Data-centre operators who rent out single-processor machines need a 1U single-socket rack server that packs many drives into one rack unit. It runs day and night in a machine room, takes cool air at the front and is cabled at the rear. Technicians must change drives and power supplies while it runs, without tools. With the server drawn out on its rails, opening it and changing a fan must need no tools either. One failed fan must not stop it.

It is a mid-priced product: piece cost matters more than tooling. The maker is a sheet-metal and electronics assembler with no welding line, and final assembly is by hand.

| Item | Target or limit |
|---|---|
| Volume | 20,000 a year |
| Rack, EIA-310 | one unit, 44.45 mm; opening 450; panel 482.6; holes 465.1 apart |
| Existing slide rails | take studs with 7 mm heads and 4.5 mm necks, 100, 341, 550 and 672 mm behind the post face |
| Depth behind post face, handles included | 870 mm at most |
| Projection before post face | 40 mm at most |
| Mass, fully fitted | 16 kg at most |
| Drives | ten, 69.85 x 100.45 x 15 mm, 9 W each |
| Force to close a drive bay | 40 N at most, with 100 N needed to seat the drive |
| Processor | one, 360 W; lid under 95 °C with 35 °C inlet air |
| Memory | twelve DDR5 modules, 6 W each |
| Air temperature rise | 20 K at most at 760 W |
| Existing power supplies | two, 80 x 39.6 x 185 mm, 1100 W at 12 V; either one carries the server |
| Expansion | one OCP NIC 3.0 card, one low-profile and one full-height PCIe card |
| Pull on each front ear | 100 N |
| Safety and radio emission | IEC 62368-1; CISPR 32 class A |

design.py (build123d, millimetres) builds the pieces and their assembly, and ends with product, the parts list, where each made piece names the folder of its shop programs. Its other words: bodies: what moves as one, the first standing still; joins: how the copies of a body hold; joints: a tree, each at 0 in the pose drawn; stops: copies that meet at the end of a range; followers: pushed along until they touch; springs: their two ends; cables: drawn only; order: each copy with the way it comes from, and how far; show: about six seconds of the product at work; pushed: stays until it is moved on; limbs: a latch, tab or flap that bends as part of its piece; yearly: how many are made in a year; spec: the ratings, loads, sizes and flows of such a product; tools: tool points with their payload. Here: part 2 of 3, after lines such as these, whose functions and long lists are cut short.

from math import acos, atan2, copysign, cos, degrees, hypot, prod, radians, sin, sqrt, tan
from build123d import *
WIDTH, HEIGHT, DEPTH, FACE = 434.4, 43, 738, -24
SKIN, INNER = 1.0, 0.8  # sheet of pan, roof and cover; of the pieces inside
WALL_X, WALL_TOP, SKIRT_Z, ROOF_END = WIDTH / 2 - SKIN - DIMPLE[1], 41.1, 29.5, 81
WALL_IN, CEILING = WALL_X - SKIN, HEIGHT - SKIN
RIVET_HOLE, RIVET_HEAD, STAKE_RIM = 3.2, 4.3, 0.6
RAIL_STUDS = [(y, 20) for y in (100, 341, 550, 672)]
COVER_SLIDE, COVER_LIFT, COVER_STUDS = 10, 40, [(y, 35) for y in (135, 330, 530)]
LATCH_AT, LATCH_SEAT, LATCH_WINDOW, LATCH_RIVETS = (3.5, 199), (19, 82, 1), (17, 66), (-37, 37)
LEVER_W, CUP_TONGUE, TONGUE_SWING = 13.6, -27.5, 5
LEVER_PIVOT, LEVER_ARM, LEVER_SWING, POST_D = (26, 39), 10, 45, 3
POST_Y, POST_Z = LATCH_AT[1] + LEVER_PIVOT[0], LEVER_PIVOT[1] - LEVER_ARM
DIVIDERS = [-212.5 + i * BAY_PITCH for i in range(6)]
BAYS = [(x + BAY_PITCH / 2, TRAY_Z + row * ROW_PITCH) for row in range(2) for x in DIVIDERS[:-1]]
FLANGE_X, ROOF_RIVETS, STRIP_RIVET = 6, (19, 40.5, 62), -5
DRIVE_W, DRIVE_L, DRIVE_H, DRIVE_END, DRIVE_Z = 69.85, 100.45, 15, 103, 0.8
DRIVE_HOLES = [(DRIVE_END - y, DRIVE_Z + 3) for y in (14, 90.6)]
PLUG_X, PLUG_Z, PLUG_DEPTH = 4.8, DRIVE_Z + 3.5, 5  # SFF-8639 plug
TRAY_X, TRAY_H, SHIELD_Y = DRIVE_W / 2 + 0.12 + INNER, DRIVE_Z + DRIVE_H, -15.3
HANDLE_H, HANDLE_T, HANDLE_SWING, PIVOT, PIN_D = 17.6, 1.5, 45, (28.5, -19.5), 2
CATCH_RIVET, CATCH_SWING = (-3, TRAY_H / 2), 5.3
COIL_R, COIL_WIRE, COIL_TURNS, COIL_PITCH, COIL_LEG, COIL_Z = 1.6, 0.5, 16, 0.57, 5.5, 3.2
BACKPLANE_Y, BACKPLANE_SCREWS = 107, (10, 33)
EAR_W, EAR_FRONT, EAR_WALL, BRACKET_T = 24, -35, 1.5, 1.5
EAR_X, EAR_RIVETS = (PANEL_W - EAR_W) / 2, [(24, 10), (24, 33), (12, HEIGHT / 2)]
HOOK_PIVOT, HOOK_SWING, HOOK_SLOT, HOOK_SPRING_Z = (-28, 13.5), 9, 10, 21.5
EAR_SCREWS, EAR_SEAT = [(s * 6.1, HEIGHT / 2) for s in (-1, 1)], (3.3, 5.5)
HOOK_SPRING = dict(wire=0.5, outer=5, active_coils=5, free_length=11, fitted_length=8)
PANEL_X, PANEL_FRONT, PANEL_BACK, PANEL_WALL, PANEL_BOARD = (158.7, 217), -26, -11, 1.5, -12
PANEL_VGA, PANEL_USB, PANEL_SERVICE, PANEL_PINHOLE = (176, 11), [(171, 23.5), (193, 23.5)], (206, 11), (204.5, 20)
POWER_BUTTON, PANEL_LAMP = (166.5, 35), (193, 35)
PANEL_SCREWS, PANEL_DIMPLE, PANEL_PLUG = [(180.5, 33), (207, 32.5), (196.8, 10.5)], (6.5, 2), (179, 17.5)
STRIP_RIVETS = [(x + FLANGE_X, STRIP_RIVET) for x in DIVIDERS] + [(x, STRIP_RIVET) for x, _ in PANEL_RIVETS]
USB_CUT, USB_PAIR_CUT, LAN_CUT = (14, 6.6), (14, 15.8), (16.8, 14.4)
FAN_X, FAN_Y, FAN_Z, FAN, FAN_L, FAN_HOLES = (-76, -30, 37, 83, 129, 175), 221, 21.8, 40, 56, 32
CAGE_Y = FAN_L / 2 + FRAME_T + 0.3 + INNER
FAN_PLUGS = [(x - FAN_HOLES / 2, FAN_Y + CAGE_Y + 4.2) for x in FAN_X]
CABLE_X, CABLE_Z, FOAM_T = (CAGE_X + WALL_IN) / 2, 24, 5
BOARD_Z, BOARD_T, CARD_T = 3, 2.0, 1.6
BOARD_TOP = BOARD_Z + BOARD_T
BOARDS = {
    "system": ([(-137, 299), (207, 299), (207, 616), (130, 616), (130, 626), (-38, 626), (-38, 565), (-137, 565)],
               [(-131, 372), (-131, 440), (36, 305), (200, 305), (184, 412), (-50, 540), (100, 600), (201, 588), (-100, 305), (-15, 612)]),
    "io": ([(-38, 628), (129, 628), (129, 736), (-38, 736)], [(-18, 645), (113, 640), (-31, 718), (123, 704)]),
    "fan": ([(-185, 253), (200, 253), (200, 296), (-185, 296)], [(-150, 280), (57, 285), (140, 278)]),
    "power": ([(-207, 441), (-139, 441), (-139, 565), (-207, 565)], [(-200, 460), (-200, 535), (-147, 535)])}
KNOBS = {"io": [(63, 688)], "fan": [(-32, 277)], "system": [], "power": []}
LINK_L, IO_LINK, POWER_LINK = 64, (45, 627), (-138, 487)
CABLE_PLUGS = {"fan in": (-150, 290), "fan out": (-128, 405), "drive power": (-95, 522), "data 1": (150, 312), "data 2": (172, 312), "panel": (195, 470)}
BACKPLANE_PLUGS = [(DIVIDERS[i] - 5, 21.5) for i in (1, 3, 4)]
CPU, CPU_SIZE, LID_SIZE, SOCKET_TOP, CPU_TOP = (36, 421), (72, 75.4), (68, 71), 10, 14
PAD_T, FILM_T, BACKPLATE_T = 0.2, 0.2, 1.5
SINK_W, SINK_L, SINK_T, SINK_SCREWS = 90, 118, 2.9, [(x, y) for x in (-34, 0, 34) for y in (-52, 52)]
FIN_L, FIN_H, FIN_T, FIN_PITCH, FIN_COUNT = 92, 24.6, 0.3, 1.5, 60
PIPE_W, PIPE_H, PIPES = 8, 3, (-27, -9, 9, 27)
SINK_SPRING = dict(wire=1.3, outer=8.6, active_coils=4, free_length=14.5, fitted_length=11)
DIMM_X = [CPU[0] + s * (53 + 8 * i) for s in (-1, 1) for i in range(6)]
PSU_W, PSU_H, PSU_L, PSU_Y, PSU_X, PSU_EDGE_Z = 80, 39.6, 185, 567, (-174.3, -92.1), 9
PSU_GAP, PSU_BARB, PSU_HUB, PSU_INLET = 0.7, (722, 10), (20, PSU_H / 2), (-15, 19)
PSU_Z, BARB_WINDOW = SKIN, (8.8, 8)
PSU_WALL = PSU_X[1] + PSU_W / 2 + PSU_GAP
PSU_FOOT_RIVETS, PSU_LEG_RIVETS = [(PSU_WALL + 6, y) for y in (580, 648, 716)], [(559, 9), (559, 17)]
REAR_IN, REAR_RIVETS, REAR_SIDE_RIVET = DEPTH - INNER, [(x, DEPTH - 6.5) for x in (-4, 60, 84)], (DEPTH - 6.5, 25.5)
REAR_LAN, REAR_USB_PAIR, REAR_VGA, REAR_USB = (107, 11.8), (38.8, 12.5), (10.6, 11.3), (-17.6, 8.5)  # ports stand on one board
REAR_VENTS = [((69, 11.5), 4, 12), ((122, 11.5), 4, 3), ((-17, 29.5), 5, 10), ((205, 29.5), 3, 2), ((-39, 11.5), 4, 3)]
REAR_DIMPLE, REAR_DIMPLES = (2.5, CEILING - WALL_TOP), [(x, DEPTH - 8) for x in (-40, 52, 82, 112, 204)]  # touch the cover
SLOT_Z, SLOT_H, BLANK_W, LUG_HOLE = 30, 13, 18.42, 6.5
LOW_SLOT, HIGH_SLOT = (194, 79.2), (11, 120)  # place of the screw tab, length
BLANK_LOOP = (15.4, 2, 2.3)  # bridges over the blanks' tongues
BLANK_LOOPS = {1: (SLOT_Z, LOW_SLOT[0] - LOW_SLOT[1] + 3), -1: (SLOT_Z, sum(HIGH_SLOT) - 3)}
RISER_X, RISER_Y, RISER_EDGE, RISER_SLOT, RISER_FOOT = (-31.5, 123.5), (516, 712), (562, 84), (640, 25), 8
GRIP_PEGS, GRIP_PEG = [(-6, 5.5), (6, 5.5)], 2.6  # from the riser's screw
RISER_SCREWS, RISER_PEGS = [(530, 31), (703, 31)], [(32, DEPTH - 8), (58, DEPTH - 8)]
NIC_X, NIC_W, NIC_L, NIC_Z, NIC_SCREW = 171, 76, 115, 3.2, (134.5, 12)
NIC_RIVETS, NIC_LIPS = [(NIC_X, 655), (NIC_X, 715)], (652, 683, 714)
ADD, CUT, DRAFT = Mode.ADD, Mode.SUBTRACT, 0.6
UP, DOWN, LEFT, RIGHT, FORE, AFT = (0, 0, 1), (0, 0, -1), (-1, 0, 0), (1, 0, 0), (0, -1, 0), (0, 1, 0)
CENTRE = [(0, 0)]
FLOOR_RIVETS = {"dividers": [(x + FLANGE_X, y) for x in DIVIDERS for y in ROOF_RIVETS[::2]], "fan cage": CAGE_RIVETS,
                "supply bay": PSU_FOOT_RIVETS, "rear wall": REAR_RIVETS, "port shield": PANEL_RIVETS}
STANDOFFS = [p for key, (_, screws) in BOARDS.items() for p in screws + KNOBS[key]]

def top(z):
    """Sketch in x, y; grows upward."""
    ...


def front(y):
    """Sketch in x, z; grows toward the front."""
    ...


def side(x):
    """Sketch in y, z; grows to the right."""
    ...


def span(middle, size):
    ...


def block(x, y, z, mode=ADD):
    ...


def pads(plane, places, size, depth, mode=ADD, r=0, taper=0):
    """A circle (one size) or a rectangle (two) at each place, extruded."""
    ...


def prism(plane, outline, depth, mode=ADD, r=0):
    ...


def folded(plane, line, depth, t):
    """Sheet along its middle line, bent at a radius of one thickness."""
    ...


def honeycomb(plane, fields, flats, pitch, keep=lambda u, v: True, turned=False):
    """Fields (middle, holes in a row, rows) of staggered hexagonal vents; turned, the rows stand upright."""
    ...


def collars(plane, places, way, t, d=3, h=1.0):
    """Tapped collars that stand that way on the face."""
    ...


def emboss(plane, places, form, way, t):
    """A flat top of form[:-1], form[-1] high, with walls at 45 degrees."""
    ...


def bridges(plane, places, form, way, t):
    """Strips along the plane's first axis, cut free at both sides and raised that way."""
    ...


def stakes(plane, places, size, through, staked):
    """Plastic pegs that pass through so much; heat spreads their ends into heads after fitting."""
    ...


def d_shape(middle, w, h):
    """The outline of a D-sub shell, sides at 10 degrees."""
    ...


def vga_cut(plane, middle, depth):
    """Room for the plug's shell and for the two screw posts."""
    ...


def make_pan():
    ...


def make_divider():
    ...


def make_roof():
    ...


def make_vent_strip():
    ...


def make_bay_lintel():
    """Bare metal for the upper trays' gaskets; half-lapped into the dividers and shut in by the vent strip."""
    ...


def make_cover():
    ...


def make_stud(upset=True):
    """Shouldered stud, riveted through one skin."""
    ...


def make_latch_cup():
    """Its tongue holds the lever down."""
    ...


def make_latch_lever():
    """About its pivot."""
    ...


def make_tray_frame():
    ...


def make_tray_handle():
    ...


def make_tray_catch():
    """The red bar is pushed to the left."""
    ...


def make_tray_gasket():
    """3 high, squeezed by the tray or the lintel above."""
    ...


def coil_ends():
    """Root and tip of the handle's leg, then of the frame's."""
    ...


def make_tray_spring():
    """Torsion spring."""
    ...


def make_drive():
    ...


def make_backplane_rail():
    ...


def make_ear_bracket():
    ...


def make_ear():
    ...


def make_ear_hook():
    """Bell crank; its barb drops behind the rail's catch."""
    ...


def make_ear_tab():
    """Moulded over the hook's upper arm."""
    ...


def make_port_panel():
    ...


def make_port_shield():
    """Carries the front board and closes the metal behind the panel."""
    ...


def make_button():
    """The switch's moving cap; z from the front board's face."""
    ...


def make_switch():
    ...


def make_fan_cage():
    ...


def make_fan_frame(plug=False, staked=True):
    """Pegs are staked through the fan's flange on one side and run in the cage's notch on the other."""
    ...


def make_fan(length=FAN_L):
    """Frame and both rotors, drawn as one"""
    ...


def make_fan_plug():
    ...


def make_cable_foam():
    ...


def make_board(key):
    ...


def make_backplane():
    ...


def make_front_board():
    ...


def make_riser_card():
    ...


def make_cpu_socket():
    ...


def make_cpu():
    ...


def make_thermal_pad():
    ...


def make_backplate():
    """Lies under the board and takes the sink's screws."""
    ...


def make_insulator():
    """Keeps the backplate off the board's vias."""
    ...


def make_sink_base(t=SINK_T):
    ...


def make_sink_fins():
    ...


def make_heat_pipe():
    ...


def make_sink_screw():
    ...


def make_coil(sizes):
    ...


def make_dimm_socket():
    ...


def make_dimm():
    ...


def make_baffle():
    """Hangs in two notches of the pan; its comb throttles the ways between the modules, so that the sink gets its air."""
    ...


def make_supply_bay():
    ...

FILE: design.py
def make_supply():
    with BuildPart() as case:
        block(span(0, PSU_W), (0, PSU_L), (0, PSU_H))
        block((5 - PSU_W / 2, PSU_W / 2 - 1), (1, PSU_L - 1), (0.8, PSU_H - 0.8), CUT)
        block((-33, 37), (8, 150), (0.8, 15))
        block(span(0, 54), (-10, 1), span(PSU_EDGE_Z, CARD_T))
        pads(front(1), [(x, z) for x in range(-30, 37, 6) for z in (19, 25, 31)], (4.5, 4.5), 1, CUT)
        block((-PSU_W / 2, 4 - PSU_W / 2), (115, PSU_L), (2, 17), CUT)  # the latch's room
        with BuildSketch(front(PSU_L)) as grille:
            with Locations(PSU_HUB):
                for d, mode in ((37, ADD), (30.4, CUT), (28.4, ADD), (22, CUT)):
                    Circle(d / 2, mode=mode)
                with PolarLocations(15, 8):
                    Rectangle(11, 1.2, mode=CUT)
        extrude(grille.sketch, 1, mode=CUT)
        pads(front(PSU_L), [PSU_INLET], (21, 27), 1, CUT)
        pads(front(PSU_L), [(-33, z) for z in (22, 27.5, 33)], (4.5, 4.5), 0.5, CUT)
    return case.part

def make_supply_inlet():
    """IEC 60320 C14, on its side; the earth pin is 3 longer."""
    (x, z), w, h, floor = PSU_INLET, 16.3 / 2, 24.25 / 2, PSU_L - 16
    with BuildPart() as inlet:
        pads(front(PSU_L), [PSU_INLET], (21, 27), 20)
        pads(front(PSU_L), [PSU_INLET], (24, 30), -2, r=1)
        prism(front(floor), [(x + u, z + v) for u, v in ((-w, -h), (w - 4.5, -h), (w, 4.5 - h), (w, h - 4.5), (w - 4.5, h), (-w, h))], -18, CUT)
        pads(front(floor), [(x - 2, z - 7), (x - 2, z + 7)], (4, 2), -12)
        pads(front(floor), [(x + 2, z)], (4, 2), -15)
    return inlet.part


def make_supply_rotor():
    with BuildPart() as rotor:
        pads(front(PSU_L - 1), [PSU_HUB], (38, 38), 20)
        pads(front(PSU_L - 1), [PSU_HUB], 36.5, 20, CUT)
        pads(front(PSU_L - 5), [PSU_HUB], 21, 16)
        for size in ((37, 2), (2, 37)):
            pads(front(PSU_L - 15), [PSU_HUB], size, 3)
    return rotor.part


def make_supply_handle():
    with BuildPart() as handle:
        pads(side(-2.8), [(PSU_L + 12, PSU_H / 2)], (36, 37), 5, r=6)
        pads(side(-2.8), [(PSU_L + 9, PSU_H / 2)], (32, 27), 5, CUT, r=3)
        block((-3, 3), (PSU_L - 7, PSU_L), (0, PSU_H), CUT)
    return handle.part


def make_supply_latch():
    x, y = -PSU_W / 2, PSU_BARB[0] - PSU_Y
    with BuildPart() as latch:
        block((x, x + 0.8), (115, PSU_L + 7), (3, 16))
        block((x, x + 4), (115, 120), (3, 16))
        prism(top(PSU_BARB[1] - SKIN - 3), [(x, y - 4), (x - 1.8, y + 2), (x - 1.8, y + 4), (x, y + 4)], 6)
        block((x, x + 8), (PSU_L + 6, PSU_L + 7), (3, 16))
        pads(top(2), [(x + 8.5, PSU_L + 11)], (6, 12), 15, r=2)
    return latch.part


# Rear wall, risers and network card
def make_rear_wall():
    t, y, left, face = INNER, DEPTH - INNER / 2, PSU_WALL + INNER, front(DEPTH)
    low, high = SKIN + INNER / 2, WALL_TOP - INNER / 2
    with BuildPart() as wall:
        block((left + 2 * t, WALL_IN - 2 * t), (REAR_IN, DEPTH), (SKIN + 2 * t, WALL_TOP - 2 * t))
        block((left + 0.2, WALL_IN - 0.2), (REAR_IN, DEPTH), (SKIN + 2 * t, 19.5))
        folded(side(-38), [(DEPTH - 11, low), (y, low), (y, 10)], 166, t)
        folded(side(-47), [(DEPTH - 14, high), (y, high), (y, 30)], 257, t)
        for x, s in ((left + t / 2, 1), (WALL_IN - t / 2, -1)):
            folded(top(21), [(x + s * 5, y), (x, y), (x, DEPTH - 11)], 15, t)
        prism(face, [(NIC_X - 38.5, 0), (NIC_X + 38.5, 0), (NIC_X + 38.5, 18.5), (141, 18.5), (141, 6), (NIC_X - 38.5, 6)], t, CUT)
        for (tab, length), s in ((LOW_SLOT, 1), (HIGH_SLOT, -1)):  # each slot has a lug for its blank's screw
            block((tab + s * 2 * t, tab - s * (length - 18)), (REAR_IN, DEPTH), span(SLOT_Z, SLOT_H), CUT)
            folded(top(SLOT_Z - 5), [(tab + s * 4, y), (tab + s * t / 2, y), (tab + s * t / 2, y + s * 11)], 10, t)
            collars(side(tab + s * t), [(y + s * LUG_HOLE, SLOT_Z)], s, t)
            bridges(Plane.ZX.offset(y + s * t / 2), [BLANK_LOOPS[s]], BLANK_LOOP, s, t)
        for place, size in ((REAR_LAN, LAN_CUT), (REAR_USB_PAIR, USB_PAIR_CUT), (REAR_USB, USB_CUT)):
            pads(face, [place], size, t, CUT, r=0.5)
        vga_cut(face, REAR_VGA, t)
        pads(face, [(4.5, SLOT_Z + 3.6 * i) for i in range(-2, 3)] + [(-7 - 4.2 * i, 15.5 + i % 2 * 1.5) for i in range(6)], 2.4, t, CUT)
        collars(front(REAR_IN), [NIC_SCREW], 1, t)
        pegs = [(rx + u, v) for rx in RISER_X for u, v in RISER_PEGS]
        pads(top(WALL_TOP), pegs, 4, 0.45)
        pads(top(WALL_TOP - t), pegs, 4, 0.45, CUT)
        emboss(top(WALL_TOP), REAR_DIMPLES, REAR_DIMPLE, 1, t)
        pads(top(0), REAR_RIVETS, RIVET_HOLE, 3, CUT)
        pads(side(WALL_X), [REAR_SIDE_RIVET], RIVET_HOLE, -3, CUT)
        pads(side(left), [REAR_SIDE_RIVET], RIVET_HOLE, t, CUT)
        honeycomb(face, REAR_VENTS, 2.7, 3.8, turned=True)
    return wall.part


def make_slot_blank(length):
    """PCIe bracket: x from the screw tab, y from the face that lies on the wall."""
    t = INNER
    with BuildPart() as blank:
        folded(top(-BLANK_W / 2), [(-t / 2, 11), (-t / 2, t / 2), (-length, t / 2)], BLANK_W, t)
        for s in (-1, 1):
            prism(front(t), [(-length, s * 5.1), (7 - length, s * 5.1), (11 - length, s * 9.3), (-length, s * 9.3)], t, CUT)
        honeycomb(front(t), [((3 - length / 2, 0), int((length - 20) / 5.2), 3)], 4.2, 5.2)
        pads(side(0), [(LUG_HOLE - t / 2, 0)], 3.4, -t, CUT)
    return blank.part


def make_riser_cage():
    """x from the back of the riser card."""
    t, x, z, (a, b) = INNER, -1 - INNER / 2, WALL_TOP + INNER / 2, RISER_Y
    edge = x + 1.5 * t
    with BuildPart() as cage:
        prism(top(WALL_TOP), [(edge, a - 2), (42, a - 2), (48, a + 5), (73, DEPTH - 14), (73, DEPTH - 1), (edge, DEPTH - 1), (edge, 692), (6, 692), (6, 552), (edge, 546)], t)
        for y, _ in RISER_SCREWS:
            folded(front(y + 9), [(5, z), (x, z), (x, 25)], 18, t)
        collars(side(-1), RISER_SCREWS, 1, t)
        pads(side(-1), [(y + u, w + v) for y, w in RISER_SCREWS for u, v in GRIP_PEGS], GRIP_PEG, -t, CUT)
        pads(top(WALL_TOP), RISER_PEGS, 4.3, t, CUT)
        honeycomb(top(WALL_TOP), [((38, 646), 27, 13)], 3.6, 4.9, turned=True, keep=lambda u, v: u < 43 + (v - a) * 25 / 203)
    return cage.part


def make_riser_grip(staked=True):
    """The blue tab that a riser is lifted by; x from the cage's flap, y and z from the screw."""
    middle = (0, GRIP_PEGS[0][1] + 1)
    with BuildPart() as grip:
        pads(side(0), [middle], (20, 6.4), -11, r=1.5, taper=DRAFT)
        pads(side(-11), [middle], (17, 3.4), 9.4, CUT, r=0.6, taper=DRAFT)
        stakes(side(0), GRIP_PEGS, GRIP_PEG - 0.2, INNER, staked)
    return grip.part


def make_nic_guide():
    """Rails and lips for the network card's edges."""
    with BuildPart() as guide:
        block(span(0, NIC_W + 5), (640, 726), (SKIN, 2))
        for s in (-1, 1):
            block(span(s * 20, 24), (648, 718), (0, 3), CUT)
            block((s * (NIC_W / 2 - 2), s * (NIC_W / 2 + 2.5)), (640, 726), (SKIN, NIC_Z - 0.1))
            pads(top(NIC_Z - 0.1), [(s * (NIC_W / 2 + 1.4), NIC_LIPS[1])], (2.2, 86), 2.9, taper=DRAFT)
            pads(top(5), [(s * (NIC_W / 2 - 0.35), y) for y in NIC_LIPS], (1.7, 10), 1)
            pads(top(0), [(s * (NIC_W / 2 - 0.95), y) for y in NIC_LIPS], (2.5, 10), 4, CUT)
        pads(top(0), [(0, y) for _, y in NIC_RIVETS], RIVET_HOLE, 3, CUT)
    return guide.part


def make_nic():
    with BuildPart() as card:
        block(span(0, NIC_W), (DEPTH - NIC_L + 6, DEPTH), (NIC_Z, NIC_Z + 1.57))
        block(span(0, 64), (DEPTH - NIC_L, DEPTH), (NIC_Z, NIC_Z + 1.57))
        pads(top(NIC_Z + 1), [(0, 665)], (34, 34), 11)
    return card.part


def make_nic_ports():
    ports, screw = [(5 + 14.3 * (i - 1.5), 11.8) for i in range(4)], (NIC_SCREW[0] - NIC_X, NIC_SCREW[1])
    with BuildPart() as face:
        block((-25, 35), (DEPTH - 20, DEPTH), (NIC_Z + 1.57, 18))
        block((-42, 40), (DEPTH, DEPTH + 1), (2, 19.3))
        block((-26, 38), (DEPTH, DEPTH + 12), (2, 3.2))  # pull tab
        pads(front(DEPTH + 1), [(x, z - 1) for x, z in ports], (11.9, 6.9), 15, CUT)
        pads(front(DEPTH + 1), [(x, z + 3) for x, z in ports], (6.2, 3.5), 15, CUT)
        pads(front(DEPTH + 1), [screw], 3.3, 1, CUT)
    return face.part


# Connectors: z from the board's face, or along the plug's way
def make_socket(size, slot, funnel=0.8):
    """A housing with a slot and a lead-in."""
    with BuildPart() as socket:
        pads(top(0), CENTRE, size[:2], size[2])
        pads(top(size[2]), CENTRE, slot[:2], -slot[2], CUT)
        pads(top(size[2]), CENTRE, (slot[0] + 2 * funnel, slot[1] + 2 * funnel), -funnel, CUT, taper=45)
    return socket.part


def make_nic_socket():
    with BuildPart() as socket:
        add(make_socket((70, 6, 17), (64.4, 1.8, 6)))
        block(span(0, 70), span(NIC_Z + 0.8 - BOARD_Z - BOARD_T / 2, BOARD_T), (0, 4), CUT)
    return socket.part


def make_link_header():
    with BuildPart() as header:
        pads(top(0), CENTRE, (LINK_L, 8), 10)
        pads(top(10), CENTRE, (LINK_L - 5, 2), 4)
    return header.part

def make_usb(rows=1):
    """USB type A, 12.5 x 5.1."""
    places = [(0, 8.6 * (i - (rows - 1) / 2)) for i in range(rows)]
    with BuildPart() as usb:
        pads(top(0), CENTRE, (13.2, 8.6 * rows - 2.8 + 0.6 * (rows - 1)), 12.4)
        pads(top(0), CENTRE, (13.2, 8 * rows - 1), 10)
        pads(top(12.4), places, (12.5, 5.1), -8.5, CUT)
        pads(top(0), [(0, v + 1.1) for _, v in places], (11, 1.8), 11.6)
    return usb.part


def make_vga():
    """DE-15 socket, screws 25 apart."""
    posts = [(s * 12.5, 0) for s in (-1, 1)]
    with BuildPart() as vga:
        pads(top(0), CENTRE, (30.8, 12.6), 10.9, r=1)
        prism(top(10.9), d_shape((0, 0), 17, 8), 5.5, r=2)
        pads(top(16.4), [(2.3 * (i - 2) + 0.6 * (-1) ** j, 2 * (j - 1)) for i in range(5) for j in range(3)], (1, 1), -4, CUT)
        pads(top(10.9), posts, 5, 5)
        pads(top(15.9), posts, 2.6, -4, CUT)
    return vga.part

def make_lan():
    """RJ45 jack."""
    with BuildPart() as jack:
        pads(top(0), CENTRE, (16, 13.6), 21)
        pads(top(21), [(0, 1.3)], (11.9, 6.9), -15, CUT)
        pads(top(21), [(0, -2.8)], (6.2, 3.5), -15, CUT)
    return jack.part


def make_lamp():
    with BuildPart() as lamp:
        pads(top(0), CENTRE, 4.5, 9)
        pads(top(9), CENTRE, 3, 3.6)
    return lamp.part


def make_cable_plug():
    """A latched plug and its header, drawn as one; only the header is soldered"""
    with BuildPart() as plug:
        pads(top(0), CENTRE, (14, 7), 8)
        pads(top(8), CENTRE, (12, 6), 6, r=1)
    return plug.part


# Fasteners: the head bears on z = 0, the shank points down
def make_rivet(grip):
    with BuildPart() as rivet:
        pads(top(0), CENTRE, RIVET_HEAD, -(RIVET_HEAD - RIVET_HOLE) / 2, taper=45)
        pads(top(0), CENTRE, RIVET_HOLE - 0.1, -grip)
        pads(top(-grip), CENTRE, RIVET_HEAD, -0.8)
        pads(top(0), CENTRE, 1.6, -grip - 1, CUT)
    return rivet.part


def make_screw(d, length, head, high):
    with BuildPart() as screw:
        pads(top(0), CENTRE, head, high)
        chamfer(screw.edges().sort_by(Axis.Z)[-1], min(high / 3, 0.8))
        pads(top(0), CENTRE, d, -length)
        for size in ((2.8, 0.7), (0.7, 2.8)):
            pads(top(high), CENTRE, size, -min(0.7 * high, 1.5), CUT)
    return screw.part


def make_flat_screw(d, length, head):
    with BuildPart() as screw:
        pads(top(0), CENTRE, head, (d - head) / 2, taper=45)
        pads(top(0), CENTRE, d, -length)
        for size in ((2.4, 0.6), (0.6, 2.4)):
            pads(top(0), CENTRE, size, -1.2, CUT)
    return screw.part


def make_pin(d, length):
    with BuildPart() as pin:
        pads(top(-length / 2), CENTRE, d, length)
    return pin.part


def make_standoff():
    with BuildPart() as standoff:
        pads(top(0), CENTRE, 4.2, BOARD_Z)
        pads(top(0), CENTRE, 3, BOARD_Z, CUT)
    return standoff.part


def toward(point, way):
    """A place whose z points that way; its y is up if it lies flat."""
    return Plane(point, x_dir=Vector(UP).cross(Vector(way)) if way[2] == 0 else RIGHT, z_dir=way).location


SIDES = [(-1, LEFT), (1, RIGHT)]
SEATS = {  # for each kind of fastener, its sets of (place, the way that its head faces)
    "Rivet": {**{key: [((x, y, 0), DOWN) for x, y in places] for key, places in FLOOR_RIVETS.items()},
              "roof": [((x + FLANGE_X, y, HEIGHT), UP) for x in DIVIDERS for y in ROOF_RIVETS],
              "strip": [((x, y, HEIGHT), UP) for x, y in STRIP_RIVETS], "rear left": [((PSU_WALL, *REAR_SIDE_RIVET), LEFT)],
              "bay leg": [((-WALL_X, y, z), LEFT) for y, z in PSU_LEG_RIVETS], "rear side": [((WALL_X, *REAR_SIDE_RIVET), RIGHT)]},
    "Plastic-part rivet": {"guide": [((x, y, 0), DOWN) for x, y in NIC_RIVETS], "cup": [((LATCH_AT[0], LATCH_AT[1] + y, HEIGHT), UP) for y in LATCH_RIVETS]},
    "Ear rivet": {s: [((s * (WALL_X + BRACKET_T), y, z), way) for y, z in EAR_RIVETS] for s, way in SIDES},
    "Ear screw": {s: [((s * EAR_X + x, 0, z), AFT) for x, z in EAR_SCREWS] for s in (-1, 1)},
    "Catch rivet": {i: [((x - TRAY_X, CATCH_RIVET[0], z + CATCH_RIVET[1]), LEFT)] for i, (x, z) in enumerate(BAYS)},
    "Drive screw": {(i, s): [((x + s * TRAY_X, v, z + w), way) for v, w in DRIVE_HOLES] for i, (x, z) in enumerate(BAYS) for s, way in SIDES},
    "Rail stud": {s: [((s * WALL_X, y, z), way) for y, z in RAIL_STUDS] for s, way in SIDES},
    "Cover stud": {s: [((-s * (WIDTH / 2 - SKIN), y, z), way) for y, z in COVER_STUDS] for s, way in SIDES},
    "Screw": {"boards": [((x, y, BOARD_TOP), UP) for _, screws in BOARDS.values() for x, y in screws],
              **{key: [((x + FLANGE_X, BACKPLANE_Y + BOARD_T + t, z), AFT) for x in DIVIDERS] for key, t, z in zip(("backplane", "rail"), (0, INNER), BACKPLANE_SCREWS)},
              **{i: [((x + CARD_T, y, z), RIGHT) for y, z in RISER_SCREWS] for i, x in enumerate(RISER_X)},
              "low blank": [((LOW_SLOT[0] - INNER, DEPTH - INNER / 2 + LUG_HOLE, SLOT_Z), LEFT)],
              "high blank": [((HIGH_SLOT[0] + INNER, DEPTH - INNER / 2 - LUG_HOLE, SLOT_Z), RIGHT)]},
    "Panel screw": {"panel": [((x, PANEL_BOARD + INNER, z), AFT) for x, z in PANEL_SCREWS]},
    "Board knob": {"boards": [((x, y, BOARD_TOP), UP) for places in KNOBS.values() for x, y in places]},
    "Sink screw": {"sink": [((CPU[0] + x, CPU[1] + y, SOCKET_TOP), UP) for x, y in SINK_SCREWS]}}


def seated(piece, part):
    return [toward(*seat) * part for seats in SEATS[piece].values() for seat in seats]


def at(places, part):
    return [place * part for place in places]


if __name__ == "__main__":
    here, cpu, stud = Pos(0, 0, 0), Pos(*CPU), make_stud()
    trays, ears, supplies = [Pos(x, 0, z) for x, z in BAYS], [Pos(s * EAR_X) for s in (-1, 1)], [Pos(x, PSU_Y, PSU_Z) for x in PSU_X]
    panel = lambda place: toward((place[0], PANEL_BOARD - CARD_T, place[1]), FORE)
    rear = lambda place, length: toward((place[0], DEPTH - length, place[1]), AFT)
    links = [((*IO_LINK, BOARD_TOP + 4), Vector(AFT)), ((*POWER_LINK, BOARD_TOP + 4), Vector(LEFT))]
    fins = CPU[0] - ((FIN_COUNT - 1) * FIN_PITCH + FIN_T) / 2
    assembly = Compound(children=[
        here * make_pan(),  # Pan-1
        *at([Pos(x) for x in DIVIDERS], make_divider()),  # Divider
        here * make_roof(),  # Cage roof-1
        here * make_vent_strip(),  # Vent strip-1
        here * make_bay_lintel(),  # Bay lintel-1
        here * make_cover(),  # Cover-1
        *seated("Rail stud", stud),  # Rail stud
        *seated("Cover stud", stud),  # Cover stud
        Pos(*LATCH_AT) * make_latch_cup(),  # Latch cup-1
        Pos(LATCH_AT[0], POST_Y, LEVER_PIVOT[1]) * make_latch_lever(),  # Latch lever-1
        toward((LATCH_AT[0], POST_Y, LEVER_PIVOT[1]), RIGHT) * make_pin(POST_D, 16),  # Latch pin-1
        toward((LATCH_AT[0], POST_Y, POST_Z), RIGHT) * make_pin(POST_D, 14),  # Latch post-1
        *at(trays, make_tray_frame()),  # Tray frame
        *at(trays, make_tray_handle()),  # Tray handle
        *at(trays, make_tray_catch()),  # Tray catch
        *at(trays, make_tray_gasket()),  # Tray gasket
        *at([t * Pos(*PIVOT, TRAY_H / 2) for t in trays], make_pin(PIN_D, 16)),  # Tray pin
        *at([t * Pos(*PIVOT, COIL_Z) for t in trays], make_tray_spring()),  # Tray spring
        *at(trays, make_drive()),  # Drive
        *seated("Drive screw", make_flat_screw(3, 4, RIVET_HEAD)),  # Drive screw
        front(BACKPLANE_Y + BOARD_T).location * make_backplane(),  # Backplane-1
        *at([toward((x + PLUG_X, BACKPLANE_Y, z + PLUG_Z), FORE) for x, z in BAYS], make_socket((43.6, 5, BACKPLANE_Y - DRIVE_END + PLUG_DEPTH), (40.4, 1.4, PLUG_DEPTH), 1.3)),  # Drive socket
        here * make_backplane_rail(),  # Backplane rail-1
        *at([Pos(-EAR_X, 0, HEIGHT) * Rot(0, 180, 0), ears[1]], make_ear_bracket()),  # Ear bracket
        *at(ears, make_ear()),  # Ear
        *at(ears, make_ear_hook()),  # Ear hook
        *at(ears, make_ear_tab()),  # Ear tab
        *at([e * toward((0, *HOOK_PIVOT), RIGHT) for e in ears], make_pin(PIN_D, 22)),  # Ear pin
        *seated("Ear screw", make_flat_screw(2.9, 9.5, EAR_SEAT[1])),  # Ear screw
        *at([e * toward((0, EAR_FRONT + EAR_WALL, HOOK_SPRING_Z), AFT) for e in ears], make_coil(HOOK_SPRING)),  # Ear spring
        here * make_port_panel(),  # Port panel-1
        here * make_port_shield(),  # Port shield-1
        front(PANEL_BOARD).location * make_front_board(),  # Front board-1
        panel(POWER_BUTTON) * make_switch(),  # Power switch-1
        panel(POWER_BUTTON) * make_button(),  # Power button-1
        panel(PANEL_LAMP) * make_lamp(),  # Status lamp-1
        panel(PANEL_SERVICE) * make_socket((10, 9, 12.6), (7, 4.5, 6), 0.5),  # Service port-1
        *at([panel(PANEL_VGA), rear(REAR_VGA, 10.9 + INNER)], make_vga()),  # VGA port
        *at([*map(panel, PANEL_USB), rear(REAR_USB, 12.4)], make_usb()),  # USB port
        rear(REAR_USB_PAIR, 12.4) * make_usb(2),  # USB pair-1
        rear(REAR_LAN, 21) * make_lan(),  # Management port-1
        here * make_fan_cage(),  # Fan cage-1
        *at([toward((x, FAN_Y, FAN_Z), AFT) for x in FAN_X], make_fan()),  # Fan
        *at([toward((x, FAN_Y - FAN_L / 2, FAN_Z), FORE) for x in FAN_X], make_fan_frame()),  # Fan frame
        *at([toward((x, FAN_Y + FAN_L / 2, FAN_Z), AFT) for x in FAN_X], make_fan_frame(plug=True)),  # Plug frame
        *at([Pos(*p) for p in FAN_PLUGS], make_fan_plug()),  # Fan plug
        *at([Pos(*p, BOARD_TOP) for p in FAN_PLUGS], make_socket((8, 6, 10), (5.2, 3.2, 6.2))),  # Fan socket
        *at([toward((s * CABLE_X, FAN_Y + CAGE_Y, 0), FORE) for s in (-1, 1)], make_cable_foam()),  # Cable foam
        Pos(0, 0, BOARD_Z) * make_board("system"),  # System board-1
        Pos(0, 0, BOARD_Z) * make_board("io"),  # IO board-1
        Pos(0, 0, BOARD_Z) * make_board("fan"),  # Fan board-1
        Pos(0, 0, BOARD_Z) * make_board("power"),  # Power board-1
        *at([toward(Vector(p) - way * 10, tuple(way)) for p, way in links], make_link_header()),  # Link header
        *at([toward(Vector(p) + way * 10, tuple(-way)) for p, way in links], make_socket((LINK_L, 8, 10), (LINK_L - 4.8, 2.2, 4.2))),  # Link socket
        *at([Pos(*p, BOARD_TOP) for p in CABLE_PLUGS.values()] + [toward((x, BACKPLANE_Y + BOARD_T, z), AFT) * Rot(0, 0, 90) for x, z in BACKPLANE_PLUGS]
            + [toward((PANEL_PLUG[0], PANEL_BOARD, PANEL_PLUG[1]), AFT)], make_cable_plug()),  # Cable plug
        cpu * make_backplate(),  # Backplate-1
        cpu * Pos(0, 0, BOARD_Z - FILM_T) * make_insulator(),  # Insulator-1
        cpu * make_cpu_socket(),  # Processor socket-1
        cpu * make_cpu(),  # Processor-1
        cpu * make_thermal_pad(),  # Thermal pad-1
        cpu * make_sink_base(),  # Sink base-1
        *at([cpu * Pos(0, y, CPU_TOP + SINK_T) for y in PIPES], make_heat_pipe()),  # Heat pipe
        toward((fins, CPU[1], CPU_TOP + SINK_T), RIGHT) * make_sink_fins(),  # Sink fins-1
        *at([cpu * Pos(x, y, CPU_TOP + SINK_T) for x, y in SINK_SCREWS], make_coil(SINK_SPRING)),  # Sink spring
        *seated("Sink screw", make_sink_screw()),  # Sink screw
        *at([Pos(x, CPU[1], BOARD_TOP) for x in DIMM_X], make_dimm_socket()),  # Memory socket
        *at([Pos(x, CPU[1], BOARD_TOP) for x in DIMM_X], make_dimm()),  # Memory module
        here * make_baffle(),  # Air baffle-1
        here * make_supply_bay(),  # Supply bay-1
        *at(supplies, make_supply()),  # Supply
        *at(supplies, make_supply_inlet()),  # Supply inlet
        *at(supplies, make_supply_rotor()),  # Supply rotor
        *at(supplies, make_supply_handle()),  # Supply handle
        *at(supplies, make_supply_latch()),  # Supply latch
        *at([toward((x, PSU_Y - 22, PSU_Z + PSU_EDGE_Z), AFT) for x in PSU_X], make_socket((60, 10, 22), (54.6, 1.8, 10.5), 2)),  # Supply socket
        here * make_rear_wall(),  # Rear wall-1
        Pos(LOW_SLOT[0], DEPTH, SLOT_Z) * make_slot_blank(LOW_SLOT[1]),  # Low blank-1
        Pos(HIGH_SLOT[0], REAR_IN, SLOT_Z) * Rot(0, 0, 180) * make_slot_blank(HIGH_SLOT[1]),  # High blank-1
        *at([Pos(x) for x in RISER_X], make_riser_cage()),  # Riser cage
        *at([Pos(x - 1 - INNER, y, z) for x in RISER_X for y, z in RISER_SCREWS], make_riser_grip()),  # Riser grip
        *at([side(x).location for x in RISER_X], make_riser_card()),  # Riser card
        *at([Pos(x + CARD_T / 2, RISER_EDGE[0], BOARD_TOP) * Rot(0, 0, 90) for x in RISER_X], make_socket((89, 7.4, 11), (RISER_EDGE[1] + 0.2, CARD_T - 0.05, 8))),  # Riser socket
        *at([toward((x + CARD_T, *RISER_SLOT), RIGHT) for x in RISER_X], make_socket((89, 7.4, 11), (84.2, 1.7, 8))),  # Card slot
        Pos(NIC_X) * make_nic_guide(),  # Network guide-1
        Pos(NIC_X) * make_nic(),  # Network card-1
        Pos(NIC_X) * make_nic_ports(),  # Network ports-1
        toward((NIC_SCREW[0], DEPTH + 1, NIC_SCREW[1]), AFT) * make_screw(3, 4, 11, 9),  # Network screw-1
        toward((NIC_X, DEPTH - NIC_L - 11, NIC_Z + 0.8), AFT) * make_nic_socket(),  # Network socket-1
        *at([Pos(*p) for p in STANDOFFS], make_standoff()),  # Standoff
        *seated("Rivet", make_rivet(SKIN + INNER)),  # Rivet
        *seated("Plastic-part rivet", make_rivet(2 * SKIN)),  # Plastic-part rivet
        *seated("Ear rivet", make_rivet(SKIN + BRACKET_T)),  # Ear rivet
        *seated("Catch rivet", make_rivet(INNER + 2.4)),  # Catch rivet
        *seated("Screw", make_screw(3, 5, 5.6, 2.4)),  # Screw
        *seated("Panel screw", make_screw(2.9, 9.5, 5.5, 2.4)),  # Panel screw
        *seated("Board knob", make_screw(3, 5, 15, 12)),  # Board knob
    ])


# The product
def copies(piece, *numbers):
    return [f"{piece}-{n}" for n in numbers]


def every(piece, count):
    return copies(piece, *range(1, count + 1))


def members(piece, key):
    """The copies of one set of fasteners."""
    keys = [k for k, seats in SEATS[piece].items() for _ in seats]
    return [f"{piece}-{i + 1}" for i, k in enumerate(keys) if k == key]


def put(names, way=UP, travel=50, **more):
    return {"put": names if isinstance(names, list) else [names], "from": way, "travel": travel, **more}


def slip(names, way, by):
    """Lowered in, then pushed home against that way."""
    return {"put": names if isinstance(names, list) else [names], "path": [[by * v for v in way], [0, 0, 50]]}

def fasten(piece, key, inside=0):
    way = SEATS[piece][key][0][1]
    return slip(members(piece, key), way, inside) if inside else put(members(piece, key), way, 35)


def group(name, first, *steps):
    return {"group": name, "steps": [{"put": [first]}, *steps]}


def made(name, material, finish, **more):
    return {name: {"folder": name.lower().replace(" ", "_"), "material": material, "finish": finish, **more}}


def bought(name, sold_as, material, finish, **more):
    return {name: {"bought": sold_as, "material": material, "finish": finish, **more}}


def thread(d, pitch, length):
    return [{"male": True, "d": d, "pitch": pitch, "from": [0, 0, 0], "to": [0, 0, -length]}]


def joint(name, kind, on, at, axis, ends, **more):
    return {"name": name, "type": kind, "on": on, "moves": name, "at": at, "axis": axis, "range": ends, **more}


STEEL, PLASTIC, ZINC, BLACK, BLUE = "galvanised steel DX51D", "PC-ABS V0", "zinc steel", "#1c1c1e plastic", "#5b84d6 plastic"
SUPPLY = "hot-swap power supply 1100 W, 100-240 V to 12 V, with its own fan, fuse and C14 inlet"

NIC, SWITCH = "OCP NIC 3.0 card, four RJ45 ports, 6 W", "push-button switch 24 V 50 mA"
pieces = {}
for name in ("Pan", "Divider", "Cage roof", "Bay lintel", "Cover", "Tray frame", "Backplane rail", "Ear bracket", "Ear hook", "Port shield", "Fan cage",
             "Backplate", "Supply bay", "Rear wall", "Low blank", "High blank", "Riser cage"):
    pieces |= made(name, STEEL, ZINC)
for name in ("Latch cup", "Ear", "Port panel", "Network guide", "Air baffle"):
    pieces |= made(name, PLASTIC, BLACK)
for name in ("Fan frame", "Plug frame"):
    pieces |= made(name, PLASTIC, BLACK, set=True)
for name, colour in (("System board", "#14586e"), ("IO board", "#1d2420"), ("Fan board", "#173a5e"), ("Power board", "#173a6e"),
                     ("Backplane", "#1f6b3a"), ("Front board", "#1f6b3a"), ("Riser card", "#1f6b3a")):
    pieces |= made(name, "FR4", colour + " plastic")
for name in ("Rail stud", "Cover stud"):
    pieces |= made(name, "cold-heading steel C10C", ZINC, folder="stud", set=True)
for name in ("Tray spring", "Ear spring", "Sink spring"):
    pieces |= made(name, "spring steel", "steel")
pieces |= made("Vent strip", STEEL, "#1c1c1e paint") | made("Latch lever", "zinc", "#2a2a2c paint") | made("Tray catch", "PC V0", "#a3242e plastic")
pieces |= made("Ear tab", PLASTIC, BLUE) | made("Riser grip", PLASTIC, BLUE, set=True) | made("Cable foam", "foam", "black foam")
pieces |= made("Tray handle", "zinc", "#1c1c1e paint") | made("Insulator", "PET", BLACK)
pieces |= made("Sink base", "copper", "nickel") | made("Sink fins", "aluminium 1050-H14", "nickel")
for name, grip in (("Rivet", "1.5 to 2"), ("Plastic-part rivet", "2 to 2.5"), ("Ear rivet", "2.5 to 3"), ("Catch rivet", "3 to 3.5")):
    pieces |= bought(name, "countersunk pull-through blind rivet 3, small head, grip " + grip, "steel", ZINC, set=True)
for name, size in (("Tray pin", "2x16"), ("Latch post", "3x14")):
    pieces |= bought(name, "spring pin ISO 8752 " + size, "spring steel", "steel")
for name, size in (("Latch pin", "3x16"), ("Ear pin", "2x22")):
    pieces |= bought(name, "pin with one knurled end " + size, "steel", ZINC)
for name, sold_as in (("Drive socket", "SFF-8639 drive socket"), ("Fan socket", "fan socket, 6 poles"), ("Fan plug", "fan plug, 6 poles, float 1"),
                      ("Link header", "board-to-board header 100 A"), ("Link socket", "board-to-board socket 100 A"), ("Supply socket", "power card-edge socket 100 A"),
                      ("Cable plug", "latched cable plug with header, 20 poles"), ("Riser socket", "riser card-edge socket"), ("Card slot", "PCIe x16 socket"),
                      ("Network socket", "OCP 4C+ straddle socket")):
    pieces |= bought(name, sold_as, "plastic", BLACK)
for name, sold_as in (("Service port", "diagnostic port"), ("VGA port", "DE-15 socket"), ("USB port", "USB 3 type A socket"),
                      ("USB pair", "double USB 3 type A socket"), ("Management port", "RJ45 jack with magnetics")):
    pieces |= bought(name, sold_as, "plastic", "nickel", inside=BLACK)
for row in (("Standoff", "STANDOFF M3x3", "steel", ZINC), ("Screw", "ISO7045 M3x5", "steel", ZINC), ("Panel screw", "TAPPING 2.9x9.5", "steel", ZINC),
            ("Power switch", SWITCH, "plastic", BLACK), ("Power button", SWITCH, "plastic", "#303033 plastic"), ("Status lamp", "LED 3 mm on a spacer", "plastic", "#9aa59a plastic"),
            ("Memory socket", "DDR5 socket, 288 contacts, with latches", "plastic", "#e8e4cc plastic"), ("Heat pipe", "heat pipe 6 x 90, flattened to 3", "copper", "copper"),
            *[("Supply " + part, SUPPLY, "plastic", BLACK) for part in ("inlet", "rotor", "handle")], ("Network card", NIC, "FR4", "#1f6b3a paint")):
    pieces |= bought(*row)
pieces |= bought("Drive", "2.5-inch drive, 15 mm, 12 V 9 W", "aluminium", "aluminium", grams=200,
                 threads=[{"male": False, "d": 3, "pitch": 0.5, "from": [s * DRIVE_W / 2, y, z], "to": [s * (DRIVE_W / 2 - 5), y, z]} for s in (-1, 1) for y, z in DRIVE_HOLES])
pieces |= bought("Drive screw", "countersunk drive screw M3x4, small head, with locking patch", "steel", ZINC, threads=thread(3, 0.5, 4))
pieces |= bought("Ear screw", "countersunk tapping screw ISO 7050 2.9x9.5", "steel", ZINC, threads=thread(2.9, -1.1, 9.5))
pieces |= bought("Tray gasket", "conductive fabric-over-foam EMI gasket, D profile 4 x 3, self-adhesive", "foam", "#77777a foam")
pieces |= bought("Thermal pad", "phase-change thermal pad 0.2, 8 W/mK", "silicone", "#8c8c90 rubber")
pieces |= bought("Board knob", "plastic-headed thumb screw M3x5", "plastic", BLUE, threads=thread(3, 0.5, 5))
pieces |= bought("Sink screw", "shoulder screw M4, shoulder 5.6 x 18", "steel", ZINC, threads=thread(4, 0.7, 8.5))
pieces |= bought("Network screw", "captive thumb screw M3", "steel", BLACK, threads=thread(3, 0.5, 4))
pieces |= bought("Network ports", NIC, "plastic", "nickel", inside=BLACK, grams=40)
pieces |= bought("Fan", "twin-rotor fan 40 x 56 12 V 25 W 32 CFM 1400 Pa", "plastic", "#38383a plastic", grams=95)
pieces |= bought("Processor socket", "LGA 6096 socket with its frame", "steel", "steel", grams=150)
pieces |= bought("Processor", "processor chip 360 W", "copper", "nickel", grams=140)
pieces |= bought("Memory module", "DDR5 registered module 6 W", "FR4", "#1f6b3a paint", grams=22)
pieces |= bought("Supply", SUPPLY, "steel", ZINC, grams=900) | bought("Supply latch", SUPPLY, "stainless spring steel 301", "#f07818 paint", flexible=True)

TRAYS, PAIR = list(enumerate(BAYS, 1)), (1, 2)
bodies = {"frame": ["Pan-1"], "cover": ["Cover-1", "Latch cup-1", "Latch pin-1", *every("Cover stud", 6), *members("Plastic-part rivet", "cup")],
          "lever": ["Latch lever-1"], "button": ["Power button-1"]}
pivot = (LATCH_AT[0], POST_Y, LEVER_PIVOT[1])
joints = [joint("cover", "turn-slide", "frame", (0, DEPTH, CEILING), AFT, {"slide": [0, COVER_SLIDE], "turn": [0, COVER_LIFT]}, about=LEFT, lifts_off=True,
                after={"cover catch": TONGUE_SWING, "lever": LEVER_SWING}, holds_by="hand"),
          joint("lever", "hinge", "cover", pivot, LEFT, [0, LEVER_SWING], after={"cover catch": TONGUE_SWING}, holds_by=["Latch cup-1", "Latch lever-1"]),
          joint("button", "slide", "frame", (POWER_BUTTON[0], -22, POWER_BUTTON[1]), AFT, [0, 0.5])]
limbs = [{"name": "cover catch", "of": "Latch cup-1", "box": [[-4.5, -29.7, 28], [4.5, -26.2, 44]], "at": [LATCH_AT[0], LATCH_AT[1] - 28.1, 28], "axis": RIGHT, "range": [0, TONGUE_SWING]}]
stops = [{"joint": "cover.slide", "at": at_, "between": ["Cover stud-1", "Pan-1"]} for at_ in (0, COVER_SLIDE)]
springs, joins = [], []
for n, (x, z) in TRAYS:
    bodies[f"tray {n}"] = [f"{p}-{n}" for p in ("Tray frame", "Tray gasket", "Tray catch", "Catch rivet", "Tray pin", "Tray spring", "Drive")] + copies("Drive screw", *range(4 * n - 3, 4 * n + 1))
    bodies[f"handle {n}"] = [f"Tray handle-{n}"]
    hinge = Vector(x + PIVOT[0], PIVOT[1], z + COIL_Z)
    limbs.append({"name": f"catch {n}", "of": f"Tray catch-{n}", "box": [[-36, -26, -1], [-32, -7.1, 19]], "at": [x - 33.1, -7.1, z + 8], "axis": DOWN, "range": [0, CATCH_SWING]})
    joints += [joint(f"tray {n}", "slide", "frame", (x, 40, z + 8), FORE, [0, 130], comes_out=True, after={f"handle {n}": HANDLE_SWING}),
               joint(f"handle {n}", "hinge", f"tray {n}", hinge, UP, [0, HANDLE_SWING], after={f"catch {n}": CATCH_SWING}, holds_by=[f"Tray catch-{n}", f"Tray handle-{n}"])]
    stops += [{"joint": f"handle {n}", "at": HANDLE_SWING, "between": [f"Tray handle-{n}", f"Tray frame-{n}"]},
              {"joint": f"tray {n}", "at": 0, "between": [f"Drive-{n}", f"Drive socket-{n}"]}]
    (_, on_handle), (_, on_frame) = coil_ends()
    springs.append({"copy": f"Tray spring-{n}", "from": [f"tray {n}", hinge + on_frame], "to": [f"handle {n}", hinge + on_handle]})
    joins += [[f"Tray pin-{n}", f"Tray frame-{n}", "press"], [f"Tray gasket-{n}", f"Tray frame-{n}", "glue"]]
for n, x in zip(PAIR, (-EAR_X, EAR_X)):
    bodies[f"hook {n}"] = [f"Ear hook-{n}", f"Ear tab-{n}"]
    seat = Vector(x, EAR_FRONT + EAR_WALL, HOOK_SPRING_Z)
    joints.append(joint(f"hook {n}", "hinge", "frame", (x, *HOOK_PIVOT), RIGHT, [0, HOOK_SWING]))
    stops += [{"joint": f"hook {n}", "at": at_, "between": [f"Ear hook-{n}", f"Ear bracket-{n}"]} for at_ in (0, HOOK_SWING)]
    springs.append({"copy": f"Ear spring-{n}", "from": ["frame", seat], "to": [f"hook {n}", seat + Vector(0, HOOK_SPRING["fitted_length"], 0)]})
    joins += [[f"Ear pin-{n}", f"Ear-{n}", "press"], [f"Ear tab-{n}", f"Ear hook-{n}", "overmould"]]
for n, x in zip(PAIR, PSU_X):
    bodies[f"supply {n}"], bodies[f"supply latch {n}"] = [f"{p}-{n}" for p in ("Supply", "Supply inlet", "Supply rotor", "Supply handle")], [f"Supply latch-{n}"]
    joints.append(joint(f"supply {n}", "slide", "frame", (x, 650, 21), AFT, [0, 190], comes_out=True, after={f"supply latch {n}": 2.8}))
    joints.append(joint(f"supply latch {n}", "hinge", f"supply {n}", (x - PSU_W / 2, PSU_Y + 120, 10), DOWN, [0, 2.8], flexes=f"Supply latch-{n}"))
    stops.append({"joint": f"supply {n}", "at": 0, "between": [f"Supply-{n}", f"Supply socket-{n}"]})
for n, x in enumerate(FAN_X, 1):
    frames = [f"Fan frame-{n}", f"Plug frame-{n}"]
    bodies[f"fan {n}"] = [f"Fan-{n}", *frames, f"Fan plug-{n}"]
    joints.append(joint(f"fan {n}", "slide", "frame", (x, FAN_Y, FAN_Z), UP, [0, 50], comes_out=True, after={"cover.turn": COVER_LIFT}, holds_by="hand"))  # plug and cover keep it down
    stops.append({"joint": f"fan {n}", "at": 0, "between": [f"Fan-{n}", "Fan cage-1"]})
    joins += [[f, f"Fan-{n}", "stake"] for f in frames] + [[frames[1], f"Fan plug-{n}", "stake"]]

SOLDERED = {  # what each board carries, by the way that it is put on
    "System board-1": {UP: ["Processor socket-1", *every("Memory socket", 12), *every("Riser socket", 2), *every("Link header", 2), "Supply socket-2", *copies("Cable plug", 2, 3, 4, 5, 6)], AFT: ["Network socket-1"]},
    "IO board-1": {UP: ["Link socket-1", "VGA port-2", "USB port-3", "USB pair-1", "Management port-1"]},
    "Power board-1": {UP: ["Link socket-2", "Supply socket-1"]},
    "Fan board-1": {UP: [*every("Fan socket", 6), "Cable plug-1"]},
    "Front board-1": {FORE: ["VGA port-1", "USB port-1", "USB port-2", "Service port-1", "Status lamp-1", "Power switch-1", "Power button-1"], AFT: ["Cable plug-10"]},
    "Backplane-1": {FORE: every("Drive socket", 10), AFT: copies("Cable plug", 7, 8, 9)},
    "Riser card-1": {RIGHT: ["Card slot-1"]}, "Riser card-2": {RIGHT: ["Card slot-2"]}}
joins += [[part, board, "solder"] for board, sides in SOLDERED.items() for parts in sides.values() for part in parts if part != "Power button-1"]
joins += [[s, "Pan-1", "press"] for s in every("Standoff", len(STANDOFFS))]  # they clinch: the sheet flows into a groove under a toothed head
joins += [[s, "Pan-1", "stake"] for s in every("Rail stud", 8)] + [[s, "Cover-1", "stake"] for s in every("Cover stud", 6)]
joins += [["Latch pin-1", "Latch cup-1", "press"], ["Latch post-1", "Fan cage-1", "press"]]  # knurls and spring pins are oversize, and are drawn at their holes' size
joins += [[f, "Pan-1", "glue"] for f in every("Cable foam", 2)] + [["Air baffle-1", "Pan-1", "rests"]]
joins += [["Backplate-1", "Insulator-1", "glue"], ["Insulator-1", "System board-1", "glue"], ["Thermal pad-1", "Sink base-1", "glue"]]
joins += [[part, "Sink base-1", "solder"] for part in ["Sink fins-1", *every("Heat pipe", 4)]]
joins += [[f"Memory module-{n}", f"Memory socket-{n}", "snap"] for n in range(1, 13)]
joins += [[f"Riser card-{n}", f"Riser socket-{n}", "press"] for n in PAIR]  # sprung contacts grip it, and it pulls out by hand
joins += [[f"Riser grip-{n}", f"Riser cage-{(n + 1) // 2}", "stake"] for n in range(1, 5)]


def loaded(board, *more):
    return group("loaded " + board, board, *[put(parts, way) for way, parts in SOLDERED[board].items()], *more)
